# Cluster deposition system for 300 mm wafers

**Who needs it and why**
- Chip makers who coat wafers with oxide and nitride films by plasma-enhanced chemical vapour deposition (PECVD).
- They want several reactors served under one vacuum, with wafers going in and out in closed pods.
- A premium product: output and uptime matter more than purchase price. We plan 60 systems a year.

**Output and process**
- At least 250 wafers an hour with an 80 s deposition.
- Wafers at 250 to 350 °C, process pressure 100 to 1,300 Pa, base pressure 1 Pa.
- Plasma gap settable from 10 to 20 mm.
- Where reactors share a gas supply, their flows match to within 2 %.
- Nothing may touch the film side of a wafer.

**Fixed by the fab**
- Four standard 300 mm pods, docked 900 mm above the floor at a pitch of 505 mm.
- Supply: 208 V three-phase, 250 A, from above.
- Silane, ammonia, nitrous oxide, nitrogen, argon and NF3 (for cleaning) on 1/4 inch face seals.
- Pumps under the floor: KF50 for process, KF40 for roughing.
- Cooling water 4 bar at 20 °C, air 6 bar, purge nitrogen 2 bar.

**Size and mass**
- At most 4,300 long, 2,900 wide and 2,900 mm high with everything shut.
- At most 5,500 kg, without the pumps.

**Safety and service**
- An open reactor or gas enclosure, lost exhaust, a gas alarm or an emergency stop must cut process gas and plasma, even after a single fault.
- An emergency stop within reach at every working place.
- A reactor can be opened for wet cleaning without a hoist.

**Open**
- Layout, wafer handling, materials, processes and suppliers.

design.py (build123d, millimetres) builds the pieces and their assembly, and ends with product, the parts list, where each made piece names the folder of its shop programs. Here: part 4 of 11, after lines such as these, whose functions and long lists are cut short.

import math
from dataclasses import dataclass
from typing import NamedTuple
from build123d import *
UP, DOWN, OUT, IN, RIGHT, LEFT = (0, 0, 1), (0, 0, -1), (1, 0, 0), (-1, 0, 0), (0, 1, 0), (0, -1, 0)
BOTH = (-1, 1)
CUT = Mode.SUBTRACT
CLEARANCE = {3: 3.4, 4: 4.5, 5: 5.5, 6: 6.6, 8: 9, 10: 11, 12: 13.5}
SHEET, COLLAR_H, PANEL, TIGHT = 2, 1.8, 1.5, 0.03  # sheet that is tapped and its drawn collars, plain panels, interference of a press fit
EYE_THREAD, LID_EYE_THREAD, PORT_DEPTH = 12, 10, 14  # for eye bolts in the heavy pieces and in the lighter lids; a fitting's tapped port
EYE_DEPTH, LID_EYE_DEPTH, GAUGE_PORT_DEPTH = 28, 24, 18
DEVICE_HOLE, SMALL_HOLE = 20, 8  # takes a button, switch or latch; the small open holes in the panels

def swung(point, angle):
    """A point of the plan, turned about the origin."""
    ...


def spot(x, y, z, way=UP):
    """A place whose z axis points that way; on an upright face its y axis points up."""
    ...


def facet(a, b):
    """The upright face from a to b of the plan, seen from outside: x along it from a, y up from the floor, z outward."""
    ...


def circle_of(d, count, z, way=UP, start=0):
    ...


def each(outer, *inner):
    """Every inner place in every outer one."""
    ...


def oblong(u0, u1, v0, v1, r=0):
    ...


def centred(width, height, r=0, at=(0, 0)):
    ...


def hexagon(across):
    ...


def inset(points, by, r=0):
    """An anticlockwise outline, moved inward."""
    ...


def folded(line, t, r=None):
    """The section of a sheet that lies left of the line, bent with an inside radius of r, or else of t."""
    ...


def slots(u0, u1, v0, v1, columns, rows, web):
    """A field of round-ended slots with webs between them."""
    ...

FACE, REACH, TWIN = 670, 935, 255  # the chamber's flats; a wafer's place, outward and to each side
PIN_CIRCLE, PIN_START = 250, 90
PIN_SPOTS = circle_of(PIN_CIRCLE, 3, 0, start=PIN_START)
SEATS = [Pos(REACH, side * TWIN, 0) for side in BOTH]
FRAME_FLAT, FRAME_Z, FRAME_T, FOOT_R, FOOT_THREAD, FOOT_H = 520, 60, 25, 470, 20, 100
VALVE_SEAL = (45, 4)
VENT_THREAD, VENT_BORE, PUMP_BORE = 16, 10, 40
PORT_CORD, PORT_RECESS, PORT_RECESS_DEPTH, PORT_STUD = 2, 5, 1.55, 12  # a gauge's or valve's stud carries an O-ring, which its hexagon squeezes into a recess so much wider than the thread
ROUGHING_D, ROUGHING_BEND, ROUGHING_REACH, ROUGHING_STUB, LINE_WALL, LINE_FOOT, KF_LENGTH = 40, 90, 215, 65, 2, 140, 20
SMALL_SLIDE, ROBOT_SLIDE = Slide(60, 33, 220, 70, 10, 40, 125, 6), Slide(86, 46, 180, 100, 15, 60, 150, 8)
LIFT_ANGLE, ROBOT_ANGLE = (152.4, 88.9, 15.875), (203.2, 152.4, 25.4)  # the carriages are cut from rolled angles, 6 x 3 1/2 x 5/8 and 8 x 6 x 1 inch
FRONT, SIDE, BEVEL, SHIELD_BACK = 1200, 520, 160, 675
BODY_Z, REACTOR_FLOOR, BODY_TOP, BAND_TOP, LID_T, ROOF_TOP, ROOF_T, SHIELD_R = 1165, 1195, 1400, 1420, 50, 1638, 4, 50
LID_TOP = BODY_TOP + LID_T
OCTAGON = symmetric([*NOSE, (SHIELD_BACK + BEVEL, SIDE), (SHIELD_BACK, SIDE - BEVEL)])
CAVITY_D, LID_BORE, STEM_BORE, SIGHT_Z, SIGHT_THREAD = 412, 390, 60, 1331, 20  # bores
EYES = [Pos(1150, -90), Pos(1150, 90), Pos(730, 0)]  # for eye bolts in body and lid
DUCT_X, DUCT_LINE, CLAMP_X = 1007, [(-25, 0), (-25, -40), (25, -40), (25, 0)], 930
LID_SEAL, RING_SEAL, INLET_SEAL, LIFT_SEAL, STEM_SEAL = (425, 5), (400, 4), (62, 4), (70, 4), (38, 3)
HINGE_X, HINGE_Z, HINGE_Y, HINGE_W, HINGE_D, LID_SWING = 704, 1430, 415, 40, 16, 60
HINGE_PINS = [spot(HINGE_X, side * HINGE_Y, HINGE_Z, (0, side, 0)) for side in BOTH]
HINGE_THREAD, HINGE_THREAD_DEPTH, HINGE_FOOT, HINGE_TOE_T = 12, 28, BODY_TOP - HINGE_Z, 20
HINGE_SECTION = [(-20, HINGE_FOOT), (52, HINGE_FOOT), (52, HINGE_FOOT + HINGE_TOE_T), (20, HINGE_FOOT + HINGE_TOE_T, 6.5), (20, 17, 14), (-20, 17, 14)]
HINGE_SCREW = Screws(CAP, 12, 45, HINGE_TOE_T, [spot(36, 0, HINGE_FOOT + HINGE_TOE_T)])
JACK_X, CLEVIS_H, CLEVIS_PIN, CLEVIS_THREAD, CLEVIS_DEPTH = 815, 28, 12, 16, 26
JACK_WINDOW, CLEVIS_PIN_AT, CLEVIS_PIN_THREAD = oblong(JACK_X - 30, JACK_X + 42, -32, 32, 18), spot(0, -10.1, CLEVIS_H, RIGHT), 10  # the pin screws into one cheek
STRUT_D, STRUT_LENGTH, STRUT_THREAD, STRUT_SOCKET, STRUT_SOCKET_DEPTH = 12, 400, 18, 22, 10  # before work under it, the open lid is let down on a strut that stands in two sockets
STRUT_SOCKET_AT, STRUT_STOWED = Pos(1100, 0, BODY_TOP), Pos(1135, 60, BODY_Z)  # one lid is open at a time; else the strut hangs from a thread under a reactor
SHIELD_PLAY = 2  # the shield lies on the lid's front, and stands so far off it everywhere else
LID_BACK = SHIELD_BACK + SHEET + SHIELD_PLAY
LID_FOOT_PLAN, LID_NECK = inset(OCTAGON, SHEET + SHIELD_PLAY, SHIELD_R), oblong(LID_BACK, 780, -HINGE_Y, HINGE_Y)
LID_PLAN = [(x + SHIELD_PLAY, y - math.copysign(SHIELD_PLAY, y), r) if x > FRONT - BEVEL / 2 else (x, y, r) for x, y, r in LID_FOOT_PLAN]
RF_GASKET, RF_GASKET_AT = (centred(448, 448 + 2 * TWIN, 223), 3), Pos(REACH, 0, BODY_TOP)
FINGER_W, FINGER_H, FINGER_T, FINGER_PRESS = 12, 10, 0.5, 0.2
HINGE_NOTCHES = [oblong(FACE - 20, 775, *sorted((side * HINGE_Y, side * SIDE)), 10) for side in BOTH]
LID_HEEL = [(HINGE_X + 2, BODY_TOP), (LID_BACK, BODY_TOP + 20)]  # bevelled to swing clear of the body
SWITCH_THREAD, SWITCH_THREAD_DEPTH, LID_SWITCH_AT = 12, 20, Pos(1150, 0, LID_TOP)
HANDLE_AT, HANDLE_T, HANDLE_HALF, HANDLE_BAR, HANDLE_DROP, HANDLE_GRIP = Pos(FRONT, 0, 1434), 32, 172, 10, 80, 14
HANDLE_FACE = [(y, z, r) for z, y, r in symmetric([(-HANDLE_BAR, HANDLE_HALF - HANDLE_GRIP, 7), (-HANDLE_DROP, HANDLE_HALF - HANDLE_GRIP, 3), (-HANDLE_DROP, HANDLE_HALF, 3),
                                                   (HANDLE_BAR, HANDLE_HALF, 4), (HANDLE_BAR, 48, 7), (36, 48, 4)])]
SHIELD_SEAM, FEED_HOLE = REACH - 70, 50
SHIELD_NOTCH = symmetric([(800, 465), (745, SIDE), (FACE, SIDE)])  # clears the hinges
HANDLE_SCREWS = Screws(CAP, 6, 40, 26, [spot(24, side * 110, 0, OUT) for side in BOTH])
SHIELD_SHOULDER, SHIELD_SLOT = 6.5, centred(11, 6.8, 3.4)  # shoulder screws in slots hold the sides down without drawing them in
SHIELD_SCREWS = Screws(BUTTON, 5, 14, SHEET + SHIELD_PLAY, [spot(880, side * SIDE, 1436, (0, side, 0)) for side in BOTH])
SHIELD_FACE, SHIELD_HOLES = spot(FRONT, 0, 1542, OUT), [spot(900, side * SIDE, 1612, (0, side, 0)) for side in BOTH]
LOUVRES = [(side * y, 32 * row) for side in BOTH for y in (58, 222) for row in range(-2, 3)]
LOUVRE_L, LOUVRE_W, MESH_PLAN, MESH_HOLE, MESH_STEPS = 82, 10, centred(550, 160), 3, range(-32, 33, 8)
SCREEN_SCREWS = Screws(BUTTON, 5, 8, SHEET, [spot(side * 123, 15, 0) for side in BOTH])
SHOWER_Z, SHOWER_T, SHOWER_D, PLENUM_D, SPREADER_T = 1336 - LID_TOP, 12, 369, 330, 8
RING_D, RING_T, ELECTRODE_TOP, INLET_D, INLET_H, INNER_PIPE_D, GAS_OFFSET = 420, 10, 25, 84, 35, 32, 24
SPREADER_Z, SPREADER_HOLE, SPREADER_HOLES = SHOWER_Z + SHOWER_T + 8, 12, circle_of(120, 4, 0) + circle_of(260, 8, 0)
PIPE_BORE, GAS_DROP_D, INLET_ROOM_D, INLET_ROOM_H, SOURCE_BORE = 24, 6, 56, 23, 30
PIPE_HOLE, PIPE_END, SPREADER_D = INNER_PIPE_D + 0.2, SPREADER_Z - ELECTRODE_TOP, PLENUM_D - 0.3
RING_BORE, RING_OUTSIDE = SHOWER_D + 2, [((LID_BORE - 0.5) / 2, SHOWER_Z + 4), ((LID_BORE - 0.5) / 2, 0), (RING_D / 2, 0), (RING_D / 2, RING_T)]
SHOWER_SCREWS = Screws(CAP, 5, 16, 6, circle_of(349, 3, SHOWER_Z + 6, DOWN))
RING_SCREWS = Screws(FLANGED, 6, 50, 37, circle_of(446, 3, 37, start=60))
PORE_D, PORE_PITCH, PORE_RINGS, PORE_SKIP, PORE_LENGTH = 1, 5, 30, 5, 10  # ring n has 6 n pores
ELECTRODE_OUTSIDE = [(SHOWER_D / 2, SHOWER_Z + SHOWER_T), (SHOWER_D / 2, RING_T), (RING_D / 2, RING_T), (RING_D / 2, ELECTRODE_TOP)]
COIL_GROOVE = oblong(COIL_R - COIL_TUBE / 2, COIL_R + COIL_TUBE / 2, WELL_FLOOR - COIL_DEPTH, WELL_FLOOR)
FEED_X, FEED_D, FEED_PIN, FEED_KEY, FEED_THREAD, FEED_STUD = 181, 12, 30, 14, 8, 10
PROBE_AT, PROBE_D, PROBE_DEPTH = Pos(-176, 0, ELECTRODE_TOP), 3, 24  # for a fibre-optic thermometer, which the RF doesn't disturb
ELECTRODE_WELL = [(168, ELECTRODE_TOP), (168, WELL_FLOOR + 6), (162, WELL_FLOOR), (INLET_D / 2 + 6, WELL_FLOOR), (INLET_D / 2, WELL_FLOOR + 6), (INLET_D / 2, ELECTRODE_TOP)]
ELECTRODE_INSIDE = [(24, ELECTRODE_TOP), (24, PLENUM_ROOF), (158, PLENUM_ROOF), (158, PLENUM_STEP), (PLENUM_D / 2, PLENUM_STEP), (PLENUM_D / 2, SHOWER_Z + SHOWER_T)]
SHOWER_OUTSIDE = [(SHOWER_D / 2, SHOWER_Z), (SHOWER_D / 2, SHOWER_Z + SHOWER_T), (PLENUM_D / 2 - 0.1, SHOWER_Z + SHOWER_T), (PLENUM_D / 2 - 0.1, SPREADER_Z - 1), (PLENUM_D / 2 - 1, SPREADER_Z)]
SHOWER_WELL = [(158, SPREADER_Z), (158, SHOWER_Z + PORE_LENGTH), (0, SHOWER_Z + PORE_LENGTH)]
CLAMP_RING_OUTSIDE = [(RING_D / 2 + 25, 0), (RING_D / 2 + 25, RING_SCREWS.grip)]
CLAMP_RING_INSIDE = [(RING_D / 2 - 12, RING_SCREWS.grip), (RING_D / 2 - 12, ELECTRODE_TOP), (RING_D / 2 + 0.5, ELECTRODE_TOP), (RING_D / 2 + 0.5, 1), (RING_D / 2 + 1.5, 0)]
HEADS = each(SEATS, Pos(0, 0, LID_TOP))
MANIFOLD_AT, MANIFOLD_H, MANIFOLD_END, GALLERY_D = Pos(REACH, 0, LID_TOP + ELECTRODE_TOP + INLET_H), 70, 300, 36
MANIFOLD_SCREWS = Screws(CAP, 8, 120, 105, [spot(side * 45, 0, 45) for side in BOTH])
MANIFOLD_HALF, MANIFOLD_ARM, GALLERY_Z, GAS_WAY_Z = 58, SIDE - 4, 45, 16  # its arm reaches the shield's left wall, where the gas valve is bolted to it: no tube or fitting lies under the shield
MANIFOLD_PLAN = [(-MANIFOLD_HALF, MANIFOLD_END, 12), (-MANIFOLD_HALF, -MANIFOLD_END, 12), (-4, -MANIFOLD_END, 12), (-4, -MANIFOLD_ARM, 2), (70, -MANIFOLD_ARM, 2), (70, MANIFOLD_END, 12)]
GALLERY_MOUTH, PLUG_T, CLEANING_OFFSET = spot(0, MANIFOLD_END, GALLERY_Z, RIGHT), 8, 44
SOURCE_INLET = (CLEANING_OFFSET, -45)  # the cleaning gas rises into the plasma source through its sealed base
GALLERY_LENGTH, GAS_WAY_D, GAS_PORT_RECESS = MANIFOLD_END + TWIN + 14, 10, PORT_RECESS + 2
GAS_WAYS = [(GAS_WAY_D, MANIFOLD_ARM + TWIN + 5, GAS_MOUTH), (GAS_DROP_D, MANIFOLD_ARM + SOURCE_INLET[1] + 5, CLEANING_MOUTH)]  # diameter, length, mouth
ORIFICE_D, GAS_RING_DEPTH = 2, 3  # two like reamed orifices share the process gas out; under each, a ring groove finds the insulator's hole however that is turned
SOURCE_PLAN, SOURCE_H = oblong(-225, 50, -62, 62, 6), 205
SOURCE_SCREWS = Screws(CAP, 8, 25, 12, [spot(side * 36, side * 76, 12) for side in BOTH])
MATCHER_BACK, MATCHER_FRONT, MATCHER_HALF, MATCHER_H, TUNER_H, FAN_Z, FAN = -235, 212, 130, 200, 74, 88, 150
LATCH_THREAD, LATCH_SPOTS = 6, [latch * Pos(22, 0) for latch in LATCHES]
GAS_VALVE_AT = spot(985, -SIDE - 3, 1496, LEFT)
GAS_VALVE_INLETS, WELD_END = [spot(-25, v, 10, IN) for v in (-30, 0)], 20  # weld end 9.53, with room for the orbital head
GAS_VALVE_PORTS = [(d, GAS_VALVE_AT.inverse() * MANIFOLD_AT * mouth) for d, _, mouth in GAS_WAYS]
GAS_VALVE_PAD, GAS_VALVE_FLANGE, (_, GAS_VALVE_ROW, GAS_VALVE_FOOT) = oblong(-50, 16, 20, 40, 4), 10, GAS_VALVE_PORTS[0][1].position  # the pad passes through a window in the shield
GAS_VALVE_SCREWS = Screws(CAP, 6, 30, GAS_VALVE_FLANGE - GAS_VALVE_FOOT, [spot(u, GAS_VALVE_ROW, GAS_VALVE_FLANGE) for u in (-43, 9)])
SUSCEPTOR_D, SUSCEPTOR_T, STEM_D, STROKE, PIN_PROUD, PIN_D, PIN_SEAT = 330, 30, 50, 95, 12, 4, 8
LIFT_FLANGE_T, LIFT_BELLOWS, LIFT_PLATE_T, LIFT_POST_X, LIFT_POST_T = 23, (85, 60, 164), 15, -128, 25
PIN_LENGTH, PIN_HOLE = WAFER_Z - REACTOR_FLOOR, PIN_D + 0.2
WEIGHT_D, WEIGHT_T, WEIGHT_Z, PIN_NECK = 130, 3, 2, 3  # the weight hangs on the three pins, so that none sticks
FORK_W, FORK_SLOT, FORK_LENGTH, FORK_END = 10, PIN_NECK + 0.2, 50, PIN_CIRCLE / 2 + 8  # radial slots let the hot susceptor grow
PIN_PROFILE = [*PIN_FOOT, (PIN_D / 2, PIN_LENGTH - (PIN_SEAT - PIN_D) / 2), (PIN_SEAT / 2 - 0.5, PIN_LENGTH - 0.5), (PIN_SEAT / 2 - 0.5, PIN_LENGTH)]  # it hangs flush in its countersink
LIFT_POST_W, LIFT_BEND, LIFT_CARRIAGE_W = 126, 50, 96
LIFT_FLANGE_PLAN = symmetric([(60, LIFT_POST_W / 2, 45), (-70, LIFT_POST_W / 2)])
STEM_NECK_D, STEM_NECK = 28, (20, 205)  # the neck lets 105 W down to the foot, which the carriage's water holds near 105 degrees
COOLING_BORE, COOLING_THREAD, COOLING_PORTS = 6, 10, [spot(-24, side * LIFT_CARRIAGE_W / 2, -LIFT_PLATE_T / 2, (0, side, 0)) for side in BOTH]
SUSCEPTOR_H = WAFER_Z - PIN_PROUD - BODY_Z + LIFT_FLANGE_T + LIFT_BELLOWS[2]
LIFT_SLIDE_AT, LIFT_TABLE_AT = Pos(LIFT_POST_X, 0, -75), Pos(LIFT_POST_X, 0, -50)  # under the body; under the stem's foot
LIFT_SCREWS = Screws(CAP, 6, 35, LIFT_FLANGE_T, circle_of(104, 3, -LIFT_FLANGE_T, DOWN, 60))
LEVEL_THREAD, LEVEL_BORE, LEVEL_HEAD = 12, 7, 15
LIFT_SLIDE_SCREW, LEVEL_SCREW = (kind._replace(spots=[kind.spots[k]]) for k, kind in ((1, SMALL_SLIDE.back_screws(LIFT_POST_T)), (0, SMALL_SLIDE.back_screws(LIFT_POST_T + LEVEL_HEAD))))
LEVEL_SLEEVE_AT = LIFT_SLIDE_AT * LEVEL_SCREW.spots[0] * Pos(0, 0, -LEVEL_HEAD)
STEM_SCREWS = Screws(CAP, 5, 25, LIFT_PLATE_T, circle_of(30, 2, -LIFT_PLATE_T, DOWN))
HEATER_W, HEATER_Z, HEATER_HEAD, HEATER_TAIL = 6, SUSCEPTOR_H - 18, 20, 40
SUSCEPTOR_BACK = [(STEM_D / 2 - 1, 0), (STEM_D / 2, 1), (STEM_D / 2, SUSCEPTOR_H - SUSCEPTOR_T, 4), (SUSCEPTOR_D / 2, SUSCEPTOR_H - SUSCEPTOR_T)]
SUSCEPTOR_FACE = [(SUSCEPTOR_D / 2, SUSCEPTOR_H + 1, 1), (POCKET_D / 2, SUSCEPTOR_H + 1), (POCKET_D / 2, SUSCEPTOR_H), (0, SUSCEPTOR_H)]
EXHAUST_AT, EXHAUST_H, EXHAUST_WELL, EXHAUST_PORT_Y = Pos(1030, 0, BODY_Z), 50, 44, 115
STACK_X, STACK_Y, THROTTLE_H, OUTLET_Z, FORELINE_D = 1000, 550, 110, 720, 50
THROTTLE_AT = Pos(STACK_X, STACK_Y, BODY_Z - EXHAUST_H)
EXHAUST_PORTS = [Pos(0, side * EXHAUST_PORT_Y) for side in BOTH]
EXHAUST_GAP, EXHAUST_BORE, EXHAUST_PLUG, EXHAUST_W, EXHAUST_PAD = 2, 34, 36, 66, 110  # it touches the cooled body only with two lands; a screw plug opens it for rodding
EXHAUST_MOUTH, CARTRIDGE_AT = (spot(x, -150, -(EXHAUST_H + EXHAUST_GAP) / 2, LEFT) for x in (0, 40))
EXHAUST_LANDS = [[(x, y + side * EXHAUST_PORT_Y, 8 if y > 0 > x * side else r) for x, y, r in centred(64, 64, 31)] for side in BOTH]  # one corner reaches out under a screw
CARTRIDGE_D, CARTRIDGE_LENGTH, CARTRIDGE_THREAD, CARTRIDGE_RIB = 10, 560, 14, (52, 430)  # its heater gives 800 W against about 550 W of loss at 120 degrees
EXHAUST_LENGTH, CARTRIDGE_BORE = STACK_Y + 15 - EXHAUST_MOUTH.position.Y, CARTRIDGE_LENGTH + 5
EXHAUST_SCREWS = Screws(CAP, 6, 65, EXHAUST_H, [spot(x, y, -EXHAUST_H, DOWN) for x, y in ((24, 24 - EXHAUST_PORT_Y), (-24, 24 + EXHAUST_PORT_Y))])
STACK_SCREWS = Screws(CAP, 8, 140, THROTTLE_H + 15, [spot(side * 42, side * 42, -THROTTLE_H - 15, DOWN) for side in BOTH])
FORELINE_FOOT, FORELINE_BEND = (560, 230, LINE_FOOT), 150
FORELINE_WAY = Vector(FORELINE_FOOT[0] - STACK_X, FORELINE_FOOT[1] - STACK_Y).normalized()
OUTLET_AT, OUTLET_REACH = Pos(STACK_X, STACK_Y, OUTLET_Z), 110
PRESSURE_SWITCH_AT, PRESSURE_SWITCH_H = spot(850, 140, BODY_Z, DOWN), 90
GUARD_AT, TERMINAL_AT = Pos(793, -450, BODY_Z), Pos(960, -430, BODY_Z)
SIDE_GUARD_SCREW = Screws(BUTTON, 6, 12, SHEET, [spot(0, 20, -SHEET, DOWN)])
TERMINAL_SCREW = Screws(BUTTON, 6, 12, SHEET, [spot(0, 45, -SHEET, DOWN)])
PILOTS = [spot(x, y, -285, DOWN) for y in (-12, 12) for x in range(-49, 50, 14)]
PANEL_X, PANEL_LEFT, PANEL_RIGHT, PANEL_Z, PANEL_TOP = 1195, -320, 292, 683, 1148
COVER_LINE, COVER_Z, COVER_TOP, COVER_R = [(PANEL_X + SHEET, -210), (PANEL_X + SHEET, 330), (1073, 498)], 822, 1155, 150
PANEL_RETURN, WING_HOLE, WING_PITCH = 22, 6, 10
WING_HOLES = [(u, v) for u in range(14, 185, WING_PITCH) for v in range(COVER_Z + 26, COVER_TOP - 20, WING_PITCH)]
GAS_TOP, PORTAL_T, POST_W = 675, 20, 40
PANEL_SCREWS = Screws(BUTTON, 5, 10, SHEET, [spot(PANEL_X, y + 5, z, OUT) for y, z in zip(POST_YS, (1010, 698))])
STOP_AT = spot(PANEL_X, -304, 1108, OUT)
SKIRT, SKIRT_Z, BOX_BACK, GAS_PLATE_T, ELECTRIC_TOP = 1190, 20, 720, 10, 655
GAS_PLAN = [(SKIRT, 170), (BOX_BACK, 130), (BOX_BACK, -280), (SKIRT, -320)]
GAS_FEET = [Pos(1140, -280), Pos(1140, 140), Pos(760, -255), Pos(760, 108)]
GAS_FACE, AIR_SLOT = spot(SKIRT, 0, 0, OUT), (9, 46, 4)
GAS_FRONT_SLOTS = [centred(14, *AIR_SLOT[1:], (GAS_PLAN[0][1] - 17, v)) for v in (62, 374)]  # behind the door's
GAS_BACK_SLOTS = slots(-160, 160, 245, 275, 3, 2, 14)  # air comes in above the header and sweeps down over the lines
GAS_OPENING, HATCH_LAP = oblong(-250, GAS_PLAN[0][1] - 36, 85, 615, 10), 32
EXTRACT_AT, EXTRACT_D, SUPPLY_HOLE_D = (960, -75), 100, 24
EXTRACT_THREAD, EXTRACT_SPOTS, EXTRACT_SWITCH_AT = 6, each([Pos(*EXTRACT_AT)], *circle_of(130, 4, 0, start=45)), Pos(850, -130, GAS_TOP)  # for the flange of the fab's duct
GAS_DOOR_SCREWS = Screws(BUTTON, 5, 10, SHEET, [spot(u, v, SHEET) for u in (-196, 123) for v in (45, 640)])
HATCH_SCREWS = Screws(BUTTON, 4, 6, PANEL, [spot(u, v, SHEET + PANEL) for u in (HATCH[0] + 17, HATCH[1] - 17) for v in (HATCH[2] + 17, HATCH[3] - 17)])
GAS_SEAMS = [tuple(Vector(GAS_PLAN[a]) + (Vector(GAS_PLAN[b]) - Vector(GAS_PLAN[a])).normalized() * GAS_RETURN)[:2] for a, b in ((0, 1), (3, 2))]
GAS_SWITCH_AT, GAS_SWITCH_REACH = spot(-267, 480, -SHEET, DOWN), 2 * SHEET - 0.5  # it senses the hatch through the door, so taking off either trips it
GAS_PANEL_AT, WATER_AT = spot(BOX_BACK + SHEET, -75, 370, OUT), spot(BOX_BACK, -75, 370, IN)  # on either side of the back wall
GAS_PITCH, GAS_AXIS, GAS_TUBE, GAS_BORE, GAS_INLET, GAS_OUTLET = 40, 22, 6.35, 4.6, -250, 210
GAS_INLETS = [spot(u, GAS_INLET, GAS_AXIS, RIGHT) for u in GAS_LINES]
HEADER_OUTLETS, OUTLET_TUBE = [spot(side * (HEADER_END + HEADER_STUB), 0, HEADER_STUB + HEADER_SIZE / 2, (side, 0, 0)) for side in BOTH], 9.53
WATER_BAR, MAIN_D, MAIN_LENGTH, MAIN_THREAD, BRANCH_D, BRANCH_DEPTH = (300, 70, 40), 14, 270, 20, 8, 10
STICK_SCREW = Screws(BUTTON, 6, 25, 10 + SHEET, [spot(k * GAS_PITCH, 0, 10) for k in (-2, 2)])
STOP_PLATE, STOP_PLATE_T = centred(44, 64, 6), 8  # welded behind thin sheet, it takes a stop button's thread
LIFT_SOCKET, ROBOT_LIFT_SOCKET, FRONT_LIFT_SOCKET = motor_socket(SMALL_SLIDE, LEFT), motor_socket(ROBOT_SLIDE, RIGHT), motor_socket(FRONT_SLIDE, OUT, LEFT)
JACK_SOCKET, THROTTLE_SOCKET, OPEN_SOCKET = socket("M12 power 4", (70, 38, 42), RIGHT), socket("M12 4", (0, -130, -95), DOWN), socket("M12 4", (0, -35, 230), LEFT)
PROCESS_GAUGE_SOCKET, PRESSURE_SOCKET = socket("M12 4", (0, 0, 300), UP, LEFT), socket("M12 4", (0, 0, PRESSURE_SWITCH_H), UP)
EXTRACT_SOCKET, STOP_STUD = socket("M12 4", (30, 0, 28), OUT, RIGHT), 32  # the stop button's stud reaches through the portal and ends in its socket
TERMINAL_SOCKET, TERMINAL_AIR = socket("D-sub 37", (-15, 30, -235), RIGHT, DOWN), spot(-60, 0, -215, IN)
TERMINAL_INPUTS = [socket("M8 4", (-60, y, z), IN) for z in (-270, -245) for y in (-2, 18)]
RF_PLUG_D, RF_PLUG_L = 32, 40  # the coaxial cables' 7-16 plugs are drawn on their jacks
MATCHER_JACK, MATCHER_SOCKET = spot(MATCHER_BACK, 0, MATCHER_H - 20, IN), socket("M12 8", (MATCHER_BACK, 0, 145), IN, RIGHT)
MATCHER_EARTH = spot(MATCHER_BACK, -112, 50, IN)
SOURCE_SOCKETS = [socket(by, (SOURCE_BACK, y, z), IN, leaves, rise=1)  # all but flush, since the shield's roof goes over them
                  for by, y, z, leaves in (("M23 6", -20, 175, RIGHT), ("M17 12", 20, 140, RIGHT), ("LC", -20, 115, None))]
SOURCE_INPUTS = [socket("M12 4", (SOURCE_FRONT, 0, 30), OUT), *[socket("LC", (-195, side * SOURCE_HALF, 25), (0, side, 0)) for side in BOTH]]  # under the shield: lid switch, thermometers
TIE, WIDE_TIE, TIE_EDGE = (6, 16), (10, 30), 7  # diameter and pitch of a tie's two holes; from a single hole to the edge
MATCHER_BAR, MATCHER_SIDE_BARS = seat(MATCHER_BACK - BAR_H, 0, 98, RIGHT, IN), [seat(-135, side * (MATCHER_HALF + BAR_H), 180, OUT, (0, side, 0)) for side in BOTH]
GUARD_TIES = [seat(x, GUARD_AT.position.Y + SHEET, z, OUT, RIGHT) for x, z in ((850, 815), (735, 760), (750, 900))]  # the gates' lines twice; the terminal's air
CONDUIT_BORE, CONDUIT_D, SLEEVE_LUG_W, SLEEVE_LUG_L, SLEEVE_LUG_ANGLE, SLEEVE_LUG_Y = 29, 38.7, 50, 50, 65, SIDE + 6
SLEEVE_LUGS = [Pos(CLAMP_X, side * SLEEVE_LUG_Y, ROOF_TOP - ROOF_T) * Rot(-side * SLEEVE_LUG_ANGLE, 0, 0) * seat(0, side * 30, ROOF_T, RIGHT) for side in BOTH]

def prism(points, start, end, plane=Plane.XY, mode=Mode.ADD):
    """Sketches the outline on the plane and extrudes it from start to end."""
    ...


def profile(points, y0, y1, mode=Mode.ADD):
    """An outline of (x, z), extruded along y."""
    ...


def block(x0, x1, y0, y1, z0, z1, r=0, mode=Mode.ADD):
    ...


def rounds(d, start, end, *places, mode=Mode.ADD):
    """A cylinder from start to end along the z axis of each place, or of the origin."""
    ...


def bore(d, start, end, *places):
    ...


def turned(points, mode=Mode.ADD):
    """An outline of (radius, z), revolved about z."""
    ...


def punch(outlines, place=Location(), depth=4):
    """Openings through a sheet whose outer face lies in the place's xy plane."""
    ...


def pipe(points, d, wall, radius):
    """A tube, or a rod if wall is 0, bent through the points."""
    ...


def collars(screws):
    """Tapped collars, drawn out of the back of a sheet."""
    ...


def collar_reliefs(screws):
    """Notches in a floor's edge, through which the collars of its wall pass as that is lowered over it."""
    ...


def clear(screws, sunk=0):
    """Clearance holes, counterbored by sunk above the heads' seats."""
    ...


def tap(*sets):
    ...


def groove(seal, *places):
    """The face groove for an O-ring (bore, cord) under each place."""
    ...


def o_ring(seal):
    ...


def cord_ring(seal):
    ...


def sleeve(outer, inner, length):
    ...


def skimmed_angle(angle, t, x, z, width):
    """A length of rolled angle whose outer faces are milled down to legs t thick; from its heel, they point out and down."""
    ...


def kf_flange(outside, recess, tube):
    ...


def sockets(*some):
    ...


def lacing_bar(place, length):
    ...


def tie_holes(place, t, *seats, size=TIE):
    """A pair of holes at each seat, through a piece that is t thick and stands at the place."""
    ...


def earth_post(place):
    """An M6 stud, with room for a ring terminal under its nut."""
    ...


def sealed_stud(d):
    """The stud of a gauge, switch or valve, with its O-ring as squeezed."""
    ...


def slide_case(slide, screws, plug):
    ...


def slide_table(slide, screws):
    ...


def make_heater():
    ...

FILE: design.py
def make_susceptor():
    with BuildPart() as susceptor:
        turned([(0, 0), *SUSCEPTOR_BACK, *SUSCEPTOR_FACE])
        turned(oblong(STEM_NECK_D / 2, STEM_D, *STEM_NECK), CUT)
        add(make_heater(), mode=CUT)  # cast in
        with Locations(*each(PIN_SPOTS, Pos(0, 0, SUSCEPTOR_H))):
            CounterSinkHole(PIN_HOLE / 2, PIN_SEAT / 2, SUSCEPTOR_T, 90)
        tap(STEM_SCREWS)
    return susceptor.part


def make_lift_pin():
    with BuildPart() as pin:
        turned([(0, 0), *PIN_PROFILE, (0, PIN_LENGTH)])
    return pin.part


def make_pin_weight():
    with BuildPart() as weight:
        with BuildSketch():
            Circle(WEIGHT_D / 2)
            with PolarLocations(FORK_END / 2, 3, PIN_START):
                Rectangle(FORK_END, FORK_W)
            fillet([corner for corner in vertices() if abs(Vector(corner).length - WEIGHT_D / 2) < 0.01 and abs(corner.Y) > 0.01], FORK_W)
            with PolarLocations(FORK_END, 3, PIN_START):
                SlotOverall(2 * FORK_LENGTH, FORK_SLOT, mode=CUT)
            Circle(STEM_BORE / 2, mode=CUT)
        extrude(amount=WEIGHT_T)
    return weight.part


def bent_lift_flange():
    """The flange, and the leg that carries the slide, as they are bent from one plate."""
    top, back = LIFT_POST_T - LIFT_FLANGE_T, LIFT_POST_X - LIFT_POST_T
    line = [(LIFT_FLANGE_PLAN[0][0], top), (back, top), (back, LIFT_SLIDE_AT.position.Z - SMALL_SLIDE.length - 10)]
    with BuildPart() as plate:
        prism(LIFT_FLANGE_PLAN, -LIFT_FLANGE_T, top)
        profile(folded(line, LIFT_POST_T, LIFT_BEND), -LIFT_POST_W / 2, LIFT_POST_W / 2)
    return plate.part


def make_lift_flange():
    with BuildPart() as flange:
        add(bent_lift_flange())
        split(bisect_by=Plane.XY, keep=Keep.BOTTOM)  # faced square to the leg
        groove(LIFT_SEAL, Pos())
        clear(LIFT_SCREWS)
        bore(STEM_BORE, -LIFT_FLANGE_T, 0)
        clear(LIFT_SLIDE_SCREW.on(LIFT_SLIDE_AT))
        bore(LEVEL_THREAD, -LIFT_POST_T, 0, LEVEL_SLEEVE_AT)
    return flange.part


def make_levelling_sleeve():
    with BuildPart() as adjuster:
        rounds(LEVEL_THREAD, -LIFT_POST_T, LEVEL_HEAD)
        prism(hexagon(18), 0, 6)  # lock nut
        prism(hexagon(13), LEVEL_HEAD - 6, LEVEL_HEAD)
        bore(LEVEL_BORE, -LIFT_POST_T, LEVEL_HEAD)
    return adjuster.part


def make_lift_bellows():
    return sleeve(*LIFT_BELLOWS)


def make_lift_carriage():
    with BuildPart() as carriage:
        skimmed_angle(LIFT_ANGLE, LIFT_PLATE_T, LIFT_POST_X + SMALL_SLIDE.depth, 0, LIFT_CARRIAGE_W)
        bore(HEATER_HEAD + 1, -LIFT_PLATE_T, 0)
        groove(STEM_SEAL, Pos())
        bore(COOLING_BORE, -LIFT_CARRIAGE_W, 0, COOLING_PORTS[0])
        bore(COOLING_THREAD, -BRANCH_DEPTH, 0, *COOLING_PORTS)
        clear(STEM_SCREWS)
        clear(SMALL_SLIDE.table_screws(LIFT_PLATE_T).on(LIFT_TABLE_AT))
    return carriage.part


def make_lift_slide():
    return slide_case(SMALL_SLIDE, SMALL_SLIDE.back_screws(LIFT_POST_T), LIFT_SOCKET)


def make_lift_table():
    return slide_table(SMALL_SLIDE, SMALL_SLIDE.table_screws(LIFT_PLATE_T))


def make_lift_seal():
    return o_ring(LIFT_SEAL)


def make_stem_seal():
    return o_ring(STEM_SEAL)


# ---------------------------------------------------------------- lid and showerheads

def make_reactor_lid():
    with BuildPart() as lid:
        prism(LID_FOOT_PLAN, BODY_TOP, BAND_TOP)
        prism(LID_PLAN, BAND_TOP, LID_TOP)
        prism(LID_NECK, BODY_TOP, LID_TOP)
        for notch in HINGE_NOTCHES:
            prism(notch, BODY_TOP, LID_TOP, mode=CUT)
        profile([(FACE, BODY_TOP), *LID_HEEL, (LID_BACK, LID_TOP), (FACE, LID_TOP)], -SIDE, SIDE, CUT)
        bore(LID_BORE, BODY_TOP, LID_TOP, *SEATS)
        groove(RING_SEAL, *HEADS)
        bore(CLEVIS_THREAD, BODY_TOP, BODY_TOP + CLEVIS_DEPTH, (JACK_X, 0))
        bore(STRUT_SOCKET, 0, STRUT_SOCKET_DEPTH, STRUT_SOCKET_AT)
        bore(HINGE_THREAD, -HINGE_THREAD_DEPTH, 0, *HINGE_PINS)
        bore(SWITCH_THREAD, -LID_T, 0, LID_SWITCH_AT)
        bore(CLEARANCE[SWITCH_THREAD], -LID_T, -SWITCH_THREAD_DEPTH, LID_SWITCH_AT)
        bore(LID_EYE_THREAD, LID_TOP - LID_EYE_DEPTH, LID_TOP, *EYES)
        tap(RING_SCREWS.on(*HEADS), MANIFOLD_SCREWS.on(MANIFOLD_AT), HANDLE_SCREWS.on(HANDLE_AT), SHIELD_SCREWS)
    return lid.part


def make_hinge_block():
    with BuildPart() as hinge:
        profile(HINGE_SECTION, -HINGE_W / 2, HINGE_W / 2)
        bore(HINGE_D, -HINGE_W, HINGE_W, spot(0, 0, 0, RIGHT))
        clear(HINGE_SCREW)
    return hinge.part


def make_hinge_pin():
    with BuildPart() as pin:
        rounds(HINGE_THREAD, -18, 0)
        rounds(HINGE_D - 0.05, 0, HINGE_W + 0.4)
        rounds(24, HINGE_W + 0.4, HINGE_W + 11)
        prism(hexagon(8), HINGE_W + 5, HINGE_W + 11, mode=CUT)
    return pin.part


def make_clevis():
    with BuildPart() as clevis:
        profile([(-14, 0), (14, 0), (14, CLEVIS_H + 14, 13), (-14, CLEVIS_H + 14, 13)], -20, 20)
        block(-15, 15, -10.1, 10.1, 8, 50, mode=CUT)
        rounds(CLEVIS_THREAD, -18, 0)
        bore(CLEVIS_PIN, 0, 31, CLEVIS_PIN_AT)
        bore(CLEVIS_PIN_THREAD, -10, 0, CLEVIS_PIN_AT)
    return clevis.part


def make_clevis_pin():
    with BuildPart() as pin:
        rounds(CLEVIS_PIN_THREAD, -16, 0)
        rounds(CLEVIS_PIN - 0.03, 0, 30.2)
        rounds(18, 30.2, 39.2)
        prism(hexagon(6), 34, 39.2, mode=CUT)
    return pin.part


def make_lid_strut():
    with BuildPart() as strut:
        rounds(STRUT_D, STRUT_THREAD - STRUT_LENGTH, STRUT_THREAD)
        chamfer(strut.edges().filter_by(GeomType.CIRCLE), 1)
    return strut.part


def jack_eye(toward):
    profile([(-13, toward * 30), (-13, -toward * 13, 13), (13, -toward * 13, 13), (13, toward * 30)], -10, 10)
    bore(CLEVIS_PIN + 0.06, -10, 10, spot(0, 0, 0, RIGHT))


def make_lid_jack():
    with BuildPart() as jack:
        jack_eye(1)
        block(-35, 105, -38, 38, 25, 90, 20)
        rounds(52, 90, 400)
        rounds(64, 90, 230, (68, 0))
        bore(30.2, 150, 400)
        sockets(JACK_SOCKET)
    return jack.part


def make_lid_jack_rod():
    with BuildPart() as rod:
        jack_eye(-1)
        rounds(30, -500, -26)
    return rod.part


def make_insulating_ring():
    with BuildPart() as ring:
        turned([*RING_OUTSIDE, (RING_BORE / 2, RING_T), (RING_BORE / 2, RING_OUTSIDE[0][1])])
    return ring.part


def make_ring_seal():
    return o_ring(RING_SEAL)


def make_electrode():
    with BuildPart() as electrode:
        turned([*ELECTRODE_OUTSIDE, *ELECTRODE_WELL, *ELECTRODE_INSIDE])
        turned(COIL_GROOVE, CUT)
        bore(PROBE_D, -PROBE_DEPTH, 0, PROBE_AT)
        with Locations(PROBE_AT * Pos(0, 0, -PROBE_DEPTH)):
            Cone(0, PROBE_D / 2, 0.3 * PROBE_D, align=(Align.CENTER, Align.CENTER, Align.MAX), mode=CUT)  # the drill's point
        groove(RING_SEAL, spot(0, 0, RING_T, DOWN))
        groove(INLET_SEAL, spot(0, 0, ELECTRODE_TOP))
        bore(FEED_THREAD, ELECTRODE_TOP - FEED_STUD - 4, ELECTRODE_TOP, (FEED_X, 0))
        tap(SHOWER_SCREWS)
    return electrode.part


def make_shower_plate():
    # Of the 2,791 pores, every fifth of every fifth ring is drawn
    pores = [Pos(), *[p for n in range(PORE_SKIP, PORE_RINGS + 1, PORE_SKIP) for p in circle_of(2 * n * PORE_PITCH, 6 * n // PORE_SKIP, 0)]]
    with BuildPart() as plate:
        turned([(0, SHOWER_Z), *SHOWER_OUTSIDE, *SHOWER_WELL])
        bore(PORE_D, SHOWER_Z, SHOWER_Z + PORE_LENGTH, *pores)
        clear(SHOWER_SCREWS, 6)
    return plate.part


def make_spreading_plate():
    with BuildPart() as plate:
        rounds(SPREADER_D, 0, SPREADER_T)
        bore(PIPE_HOLE, 0, SPREADER_T)
        bore(SPREADER_HOLE, 0, SPREADER_T, *SPREADER_HOLES)
    return plate.part


def make_clamp_ring():
    with BuildPart() as ring:
        turned([*CLAMP_RING_OUTSIDE, *CLAMP_RING_INSIDE])
        clear(RING_SCREWS)
    return ring.part


def make_inlet_insulator():
    with BuildPart() as insulator:
        rounds(INLET_D, 0, INLET_H)
        bore(INLET_ROOM_D, 0, INLET_ROOM_H)
        rounds(INNER_PIPE_D, PIPE_END, INLET_H)  # the inner pipe, for the cleaning gas
        bore(PIPE_BORE, PIPE_END, INLET_H)
        bore(GAS_DROP_D, 0, INLET_H, (GAS_OFFSET, 0))
    return insulator.part


def make_inlet_seal():
    return o_ring(INLET_SEAL)


def make_gas_manifold():
    inlets = [spot(0, side * TWIN, 0, DOWN) for side in BOTH]
    with BuildPart() as manifold:
        prism(MANIFOLD_PLAN, 0, MANIFOLD_H)
        bore(GALLERY_D, -GALLERY_LENGTH, 0, GALLERY_MOUTH)  # fluorine from the plasma source
        bore(PIPE_BORE, -GALLERY_Z, 0, *inlets)
        bore(SOURCE_BORE, GALLERY_Z, MANIFOLD_H)
        for d, length, mouth in GAS_WAYS:
            bore(d, -length, 0, mouth)
            bore(d + GAS_PORT_RECESS, -PORT_RECESS_DEPTH, 0, mouth)
        bore(GAS_DROP_D - 1, GAS_WAY_Z, MANIFOLD_H, SOURCE_INLET)
        bore(ORIFICE_D, -GAS_WAY_Z, 0, *each(inlets, Pos(GAS_OFFSET, 0)))
        with BuildSketch(*[Plane(inlet) for inlet in inlets]):
            Circle(GAS_OFFSET + GAS_DROP_D / 2)
            Circle(GAS_OFFSET - GAS_DROP_D / 2, mode=CUT)
        extrude(amount=-GAS_RING_DEPTH, mode=CUT)
        groove(INLET_SEAL, *inlets)
        clear(MANIFOLD_SCREWS, MANIFOLD_H)
        tap(SOURCE_SCREWS.on(Pos(0, 0, MANIFOLD_H)), GAS_VALVE_SCREWS.on(GAS_VALVE_AT).within(MANIFOLD_AT))
    return manifold.part


def make_gallery_plug():
    with BuildPart() as plug:
        rounds(GALLERY_D - 0.04, -PLUG_T, 0)
        chamfer(plug.edges().filter_by(GeomType.CIRCLE), 1)
    return plug.part


def make_plasma_source():
    with BuildPart() as source:
        prism(SOURCE_PLAN, 0, SOURCE_H)
        block(-50, MANIFOLD_HALF, -88, 88, 0, SOURCE_SCREWS.grip, 8)
        punch(slots(-45, 45, 130, 185, 1, 5, 6), spot(50, 0, 0, OUT), 3)
        bore(SOURCE_BORE, 0, 60)
        bore(GAS_BORE, 0, 30, SOURCE_INLET)
        sockets(*SOURCE_SOCKETS, *SOURCE_INPUTS)
        clear(SOURCE_SCREWS)
    return source.part


def make_feed_rod():
    top = ROOF_TOP - LID_TOP - ELECTRODE_TOP + 20
    r = FEED_THREAD / 2
    with BuildPart() as rod:
        turned([(0, -FEED_STUD), (r - 1, -FEED_STUD), (r, 1 - FEED_STUD), (r, -2.5), (r - 1, -2.5), (r - 1, 0), (FEED_D / 2, 0), (FEED_D / 2, top - 1.5), (FEED_D / 2 - 1.5, top), (0, top)])
        prism(hexagon(FEED_KEY), 0, top - FEED_PIN)
    return rod.part

def make_shield_front():
    with BuildPart() as shield:
        prism(folded([(SHIELD_SEAM, -SIDE), *OCTAGON[2:6], (SHIELD_SEAM, SIDE)], SHEET, SHIELD_R), BAND_TOP, ROOF_TOP - ROOF_T)
        punch([centred(LOUVRE_L, LOUVRE_W, LOUVRE_W / 2, at) for at in LOUVRES], SHIELD_FACE)
        punch([inset(GAS_VALVE_PAD, -SHIELD_PLAY, 6)], GAS_VALVE_AT, -GAS_VALVE_FOOT)
        for place in SHIELD_SCREWS.spots:
            punch([SHIELD_SLOT], place)
        bore(SMALL_HOLE, -SHEET, 0, *SHIELD_HOLES)
        for kind in (SCREEN_SCREWS.on(SHIELD_FACE), HANDLE_SCREWS.on(HANDLE_AT)):
            clear(kind)
    return shield.part


def make_shield_back():
    with BuildPart() as shield:
        prism(folded([(SHIELD_SEAM, SIDE), *OCTAGON[6:], *OCTAGON[:2], (SHIELD_SEAM, -SIDE)], SHEET, SHIELD_R), BAND_TOP, ROOF_TOP - ROOF_T)
        prism(SHIELD_NOTCH, BAND_TOP, LID_TOP, mode=CUT)  # here it ends level with the lid's top
    return shield.part


def make_shield_roof():
    y, z = swung((SLEEVE_LUG_L, 0), -SLEEVE_LUG_ANGLE)
    lugs = [(-SLEEVE_LUG_Y - y, z - ROOF_T), (-SLEEVE_LUG_Y, -ROOF_T), (SLEEVE_LUG_Y, -ROOF_T), (SLEEVE_LUG_Y + y, z - ROOF_T)]
    with BuildPart() as roof:
        prism(inset(OCTAGON, 0, SHIELD_R + SHEET), -ROOF_T, 0)
        prism(folded(lugs, ROOF_T), CLAMP_X - SLEEVE_LUG_W / 2, CLAMP_X + SLEEVE_LUG_W / 2, Plane.YZ)  # the sleeves are tied on them and hide them
        tie_holes(Pos(0, 0, ROOF_TOP), ROOF_T, *SLEEVE_LUGS, size=WIDE_TIE)
        punch([inset(SOURCE_PLAN, -2, 8)], Pos(REACH, 0), ROOF_T)
        bore(FEED_HOLE, -ROOF_T, 0, *each(SEATS, Pos(FEED_X, 0)))
        bore(LATCH_THREAD, -ROOF_T, 0, *each(SEATS, *LATCH_SPOTS))
    return roof.part


def make_shield_screen():
    with BuildPart() as screen:
        prism(MESH_PLAN, -2 * SHEET, -SHEET)
        punch([centred(MESH_HOLE, MESH_HOLE, at=(u + step, v)) for u, v in LOUVRES for step in MESH_STEPS])
        collars(SCREEN_SCREWS)
    return screen.part


def make_shield_screw():
    with BuildPart() as screw:
        rounds(SHIELD_SCREWS.d, -SHIELD_SCREWS.length, 0)
        rounds(SHIELD_SHOULDER, -SHIELD_SCREWS.grip, 0)
        turned([(0, 0), (6, 0), (6, 3, 1.5), (0, 3)])
        prism(hexagon(3), 0.5, 3, mode=CUT)
    return screw.part


def make_finger_strip():
    around = lambda by: inset(OCTAGON, SHEET - FINGER_PRESS + by, SHIELD_R + FINGER_PRESS - by)
    with BuildPart() as strip:  # its fingers, which stand 3 further out when free, as one band
        prism(around(0), FINGER_T, FINGER_H)
        prism(around(FINGER_PRESS + 0.1), 0, FINGER_T)
        prism(around(FINGER_T), FINGER_T, FINGER_H, mode=CUT)
        prism(around(FINGER_W), 0, FINGER_T, mode=CUT)
    return strip.part


def make_rf_spiral():
    return cord_ring(RF_GASKET)


def make_lid_handle():
    with BuildPart() as handle:
        prism(HANDLE_FACE, 0, HANDLE_T, Plane.YZ)
        block(0, HANDLE_GRIP, -HANDLE_HALF, HANDLE_HALF, -HANDLE_DROP, -HANDLE_BAR, mode=CUT)
        clear(HANDLE_SCREWS, 8)
    return handle.part


def make_gas_valve():
    with BuildPart() as valve:
        block(-25, 50, -40, 40, 0, 59, 5)
        prism(GAS_VALVE_PAD, GAS_VALVE_FOOT, GAS_VALVE_FLANGE)
        rounds(42, 0, 49, spot(14, 40, 29, RIGHT))
        rounds(30, 0, 34, spot(22, -40, 17, LEFT))
        rounds(OUTLET_TUBE, 0, WELD_END, *GAS_VALVE_INLETS)
        bore(GAS_BORE, -12, WELD_END, *GAS_VALVE_INLETS)
        for d, port in GAS_VALVE_PORTS:
            rounds(d + 2 + 2.2 * PORT_CORD, -PORT_RECESS_DEPTH, 0, port)  # a nose with its O-ring, as squeezed
            bore(GAS_BORE, -PORT_RECESS_DEPTH, 12, port)
        clear(GAS_VALVE_SCREWS, 59)
    return valve.part


def make_matcher():
    face = spot(MATCHER_FRONT, 0, FAN_Z, OUT)
    with BuildPart() as matcher:
        block(MATCHER_BACK, MATCHER_FRONT, -MATCHER_HALF, MATCHER_HALF, 0, MATCHER_H, 5)
        block(MATCHER_BACK + 20, MATCHER_FRONT - 20, -MATCHER_HALF - 12, MATCHER_HALF + 12, 0, 6)
        block(MATCHER_BACK + 28, MATCHER_FRONT - 24, 4 - MATCHER_HALF, MATCHER_HALF - 4, MATCHER_H, MATCHER_H + TUNER_H)
        punch([centred(FAN, FAN, 8)], face, 20)
        add([face * fan_guard(), matcher_handle()])
        punch(slots(-90, 90, 30, 130, 2, 6, 10), spot(MATCHER_BACK, 0, 0, IN))
        rounds(29, 0, 20, MATCHER_JACK)  # 7-16 jack
        rounds(RF_PLUG_D, 20, 20 + RF_PLUG_L, MATCHER_JACK)
        sockets(MATCHER_SOCKET)
        earth_post(MATCHER_EARTH)
        lacing_bar(MATCHER_BAR, 180)
        for bar in MATCHER_SIDE_BARS:
            lacing_bar(bar, 100)
        bore(FEED_D, 0, 24, (FEED_X, 0))
    return matcher.part


def fan_guard():
    with BuildPart() as fan:
        prism(centred(FAN, FAN, 8), -20, 4)
        bore(FAN - 12, -16, 4)
        for d in (118, 96, 74):
            turned(oblong(d / 2 - 3, d / 2, 1, 4))
        with PolarLocations(0, 2, 45, 180), Locations((0, 0, 2.5)):
            Box(FAN - 8, 4, 3)
        rounds(44, -16, 6)
    return fan.part


def matcher_handle():
    x, half = MATCHER_FRONT - 24, MATCHER_HALF - 4
    with BuildPart() as handle:
        block(x, x + 3, -half, half, MATCHER_H, MATCHER_H + TUNER_H - 6)
        for side in BOTH:
            profile(oblong(x, x + 30, MATCHER_H + 16, MATCHER_H + TUNER_H - 6, 4), side * (half - 7) - 7, side * (half - 7) + 7)
        rounds(13, -half, half, spot(x + 21, 0, MATCHER_H + 50, RIGHT))
        for y0, y1, drop in ((-100, -72, 28), (-20, 20, 14)):  # tabs bent down over the front edge
            block(MATCHER_FRONT, MATCHER_FRONT + 8, y0, y1, MATCHER_H - drop, MATCHER_H + 8)
            block(x, MATCHER_FRONT, y0, y1, MATCHER_H, MATCHER_H + 8)
    return handle.part


def make_matcher_clamp():
    with BuildPart() as clamp:
        turned([(0, -7), (3, -7), (3, 6), (19, 6), (19, 11), (9, 14), (9, 22), (17, 26), (17, 36), (15, 38), (0, 38)])
    return clamp.part


# ---------------------------------------------------------------- exhaust

def make_exhaust_manifold():
    outlet, (rib, rib_end) = EXHAUST_AT.inverse() * THROTTLE_AT, CARTRIDGE_RIB
    x, end, half, pad = outlet.position.X, EXHAUST_MOUTH.position.Y, EXHAUST_W / 2, EXHAUST_PAD / 2
    with BuildPart() as manifold:
        prism([(-half, end, 4), (rib, end, 2), (rib, rib_end, 8), (half, rib_end + rib - half, 20), (half, STACK_Y + pad, 8), (x - pad, STACK_Y + pad, 8), (x - pad, STACK_Y - pad, 8),
               (-half, STACK_Y - 2 * pad, 20)], -EXHAUST_H, -EXHAUST_GAP)
        for land in EXHAUST_LANDS:
            prism(land, -EXHAUST_GAP, 0)
        bore(EXHAUST_BORE, -EXHAUST_LENGTH, 0, EXHAUST_MOUTH)
        bore(EXHAUST_PLUG, -GAUGE_PORT_DEPTH, 0, EXHAUST_MOUTH)
        bore(EXHAUST_BORE - 2, EXHAUST_MOUTH.position.Z, 0, *EXHAUST_PORTS)
        bore(CARTRIDGE_D, -CARTRIDGE_BORE, 0, CARTRIDGE_AT)
        bore(CARTRIDGE_THREAD, -PORT_DEPTH, 0, CARTRIDGE_AT)
        bore(FORELINE_D + 10, 0, EXHAUST_WELL, outlet)
        groove(VALVE_SEAL, *EXHAUST_PORTS)
        clear(EXHAUST_SCREWS)
        tap(STACK_SCREWS.on(outlet))
    return manifold.part


def make_exhaust_plug():
    with BuildPart() as plug:
        rounds(EXHAUST_PLUG, -PORT_STUD, 0)
        rounds(44, 0, 5)
        prism(hexagon(17), -6, 5, mode=CUT)
    return plug.part


def make_exhaust_heater():
    with BuildPart() as heater:
        rounds(CARTRIDGE_D - 0.05, -CARTRIDGE_LENGTH, 0)
        rounds(CARTRIDGE_THREAD, -10, 0)
        prism(hexagon(17), 0, 14)
    return heater.part


def make_exhaust_seal():
    return o_ring(VALVE_SEAL)


def make_throttle_valve():
    shaft = spot(0, 0, -THROTTLE_H / 2, LEFT)
    with BuildPart() as valve:
        for z0, z1, size in ((-THROTTLE_H, -85, 112), (-85, -25, 104), (-25, 0, 112)):
            prism(centred(size, size, 10), z0, z1)
        prism(centred(70, 80, 6), 50, 150, Plane(shaft))
        bore(FORELINE_D + 10, -THROTTLE_H, 0)
        bore(8.1, -42, 60, shaft)
        sockets(THROTTLE_SOCKET)
        clear(STACK_SCREWS)
    return valve.part


def make_throttle_disc():
    with BuildPart() as disc:
        rounds(8, -42, 60, spot(0, 0, 0, LEFT))
        rounds(FORELINE_D + 9, -1, 1, spot(0, 0, 0, OUT))
    return disc.part


def make_isolation_valve():
    top, outlet = BODY_Z - EXHAUST_H - THROTTLE_H - OUTLET_Z, spot(0, 0, 0, tuple(FORELINE_WAY))
    with BuildPart() as valve:
        rounds(52, 35, 84, spot(0, 0, 120, OUT))  # actuator
        fillet(valve.edges().sort_by(Axis.X)[-1], 6)
        turned([(0, -56), (70, -56, 14), (70, 40, 6), (62, 48, 4), (66, 60, 4), (66, 98, 20), (50, 113, 10), (50, 190, 8), (35, 190), (35, top), (0, top)])  # body, in its jacket
        prism(centred(112, 112, 10), top - 15, top)
        rounds(FORELINE_D, 0, OUTLET_REACH, outlet)
        block(36, 54, -12, 12, 170, 255)
        block(54, 84, -36, 50, 192, 268, 5)  # thermostat
        sockets(OPEN_SOCKET)
        bore(FORELINE_D + 10, -30, top)
        bore(FORELINE_D - 2 * LINE_WALL, 0, OUTLET_REACH, outlet)
        clear(STACK_SCREWS.on(OUTLET_AT.inverse() * THROTTLE_AT))
    return valve.part


def foreline_way():
    foot = Vector(FORELINE_FOOT) - OUTLET_AT.position
    return [FORELINE_WAY * OUTLET_REACH, (foot.X, foot.Y, 0), foot]


def make_foreline():
    with BuildPart() as line:
        pipe(foreline_way(), FORELINE_D, LINE_WALL, FORELINE_BEND)
    return line.part


def make_foreline_flange():
    return kf_flange(75, 52.2, FORELINE_D)  # KF50 flange


def make_process_gauge():
    with BuildPart() as gauge:
        sealed_stud(SIGHT_THREAD)
        prism(hexagon(30), 0, 40)
        turned([(0, 40), (50, 40, 6), (50, 200), (52, 200), (52, 206), (50, 206), (50, 300, 14), (0, 300)])
        bore(10, -PORT_STUD, 60)
        sockets(PROCESS_GAUGE_SOCKET)
    return gauge.part


def make_pressure_switch():
    with BuildPart() as switch:
        sealed_stud(VENT_THREAD)
        prism(hexagon(24), 0, 30)
        rounds(40, 30, PRESSURE_SWITCH_H)
        bore(6, -PORT_STUD, 25)
        sockets(PRESSURE_SOCKET)
    return switch.part


def make_valve_terminal():
    with BuildPart() as valves:
        block(-60, 60, -30, 30, -285, 0, 5)
        block(-20, 20, 0, 58, -SHEET, 0, 4)
        rounds(10, 0, 10, *PILOTS)
        rounds(14, 0, 10, TERMINAL_AIR)
        sockets(TERMINAL_SOCKET, *TERMINAL_INPUTS)
        clear(TERMINAL_SCREW)
    return valves.part


def make_side_guard():
    with BuildPart() as guard:
        prism(folded([(36, 0), (0, 0), (0, GAS_TOP - BODY_Z)], SHEET), -95, 95, Plane.YZ)
        clear(SIDE_GUARD_SCREW)
        bore(9, -SHEET, 0, *[spot(x, 0, z, LEFT) for x, z in ((16, -103), (-28, -231), (31, -383))])  # for cable ties
        tie_holes(GUARD_AT, SHEET, *GUARD_TIES)
    return guard.part


# ---------------------------------------------------------------- front panel

def make_front_panel():
    with BuildPart() as panel:
        prism(folded([(PANEL_X - PANEL_RETURN, PANEL_LEFT), (PANEL_X, PANEL_LEFT), (PANEL_X, PANEL_RIGHT), (PANEL_X - PANEL_RETURN, PANEL_RIGHT)], SHEET), PANEL_Z, PANEL_TOP)
        clear(PANEL_SCREWS)
        bore(SWITCH_THREAD + 0.5, -SHEET, 0, STOP_AT)
    return panel.part


def make_front_cover():
    left = COVER_LINE[0][1]
    with BuildPart() as cover:
        prism(folded(COVER_LINE, SHEET), COVER_Z, COVER_TOP)
        prism([(left, COVER_Z, COVER_R), (SIDE, COVER_Z), (SIDE, COVER_TOP), (left, COVER_TOP)], REACH, FRONT, Plane.YZ, Mode.INTERSECT)
        punch([centred(WING_HOLE, WING_HOLE, at=at) for at in WING_HOLES], facet(*COVER_LINE[1:]))
    return cover.part


def make_stop_button_box():
    with BuildPart() as box:
        prism(centred(66, 88, 24, (-12, 0)), 0, 14)
        rounds(SWITCH_THREAD, -STOP_STUD, 0)
        bore(22, 4, 14, (-12, 0))
    return box.part


def make_stop_plate():
    with BuildPart() as plate:
        prism(STOP_PLATE, -STOP_PLATE_T, 0)
        bore(SWITCH_THREAD, -STOP_PLATE_T, 0)
    return plate.part


def make_stop_button():
    with BuildPart() as button:
        turned([(0, 4), (11, 4), (11, 24), (21, 24), (21, 38, 8), (0, 40)])
    return button.part


# ---------------------------------------------------------------- gas box

def make_gas_box_floor():
    with BuildPart() as floor:
        prism(inset(GAS_PLAN, SHEET, 4), 0, GAS_PLATE_T)
        collar_reliefs(GAS_DOOR_SCREWS.on(GAS_FACE))
        bore(FOOT_THREAD, 0, GAS_PLATE_T, *GAS_FEET)
        bore(EXTRACT_D, 0, GAS_PLATE_T, EXTRACT_AT)
        bore(EXTRACT_THREAD, 0, GAS_PLATE_T, *EXTRACT_SPOTS)
        bore(SUPPLY_HOLE_D, 0, GAS_PLATE_T, *[(p.position.X, p.position.Y) for p in each([GAS_PANEL_AT], *GAS_INLETS)])  # the supply lines are coupled inside the box
    return floor.part


def make_gas_box_shell():
    with BuildPart() as shell:
        prism(folded([GAS_SEAMS[0], *GAS_PLAN[1:3], GAS_SEAMS[1]], SHEET), SKIRT_Z, GAS_TOP - GAS_PLATE_T)
        punch(GAS_BACK_SLOTS, GAS_PANEL_AT)
        clear(STICK_SCREW.on(GAS_PANEL_AT))
    return shell.part


def make_gas_box_front():
    with BuildPart() as front:
        prism(folded([GAS_SEAMS[1], GAS_PLAN[3], GAS_PLAN[0], GAS_SEAMS[0]], SHEET), SKIRT_Z, GAS_TOP - GAS_PLATE_T, Plane(GAS_FACE.inverse()))
        punch([GAS_OPENING, *GAS_FRONT_SLOTS])
        bore(2 * HATCH_SCREWS.d, -HATCH_SCREWS.length, 0, *HATCH_SCREWS.spots)
        bore(SWITCH_THREAD, -SHEET, 0, GAS_SWITCH_AT)
        collars(GAS_DOOR_SCREWS)
    return front.part
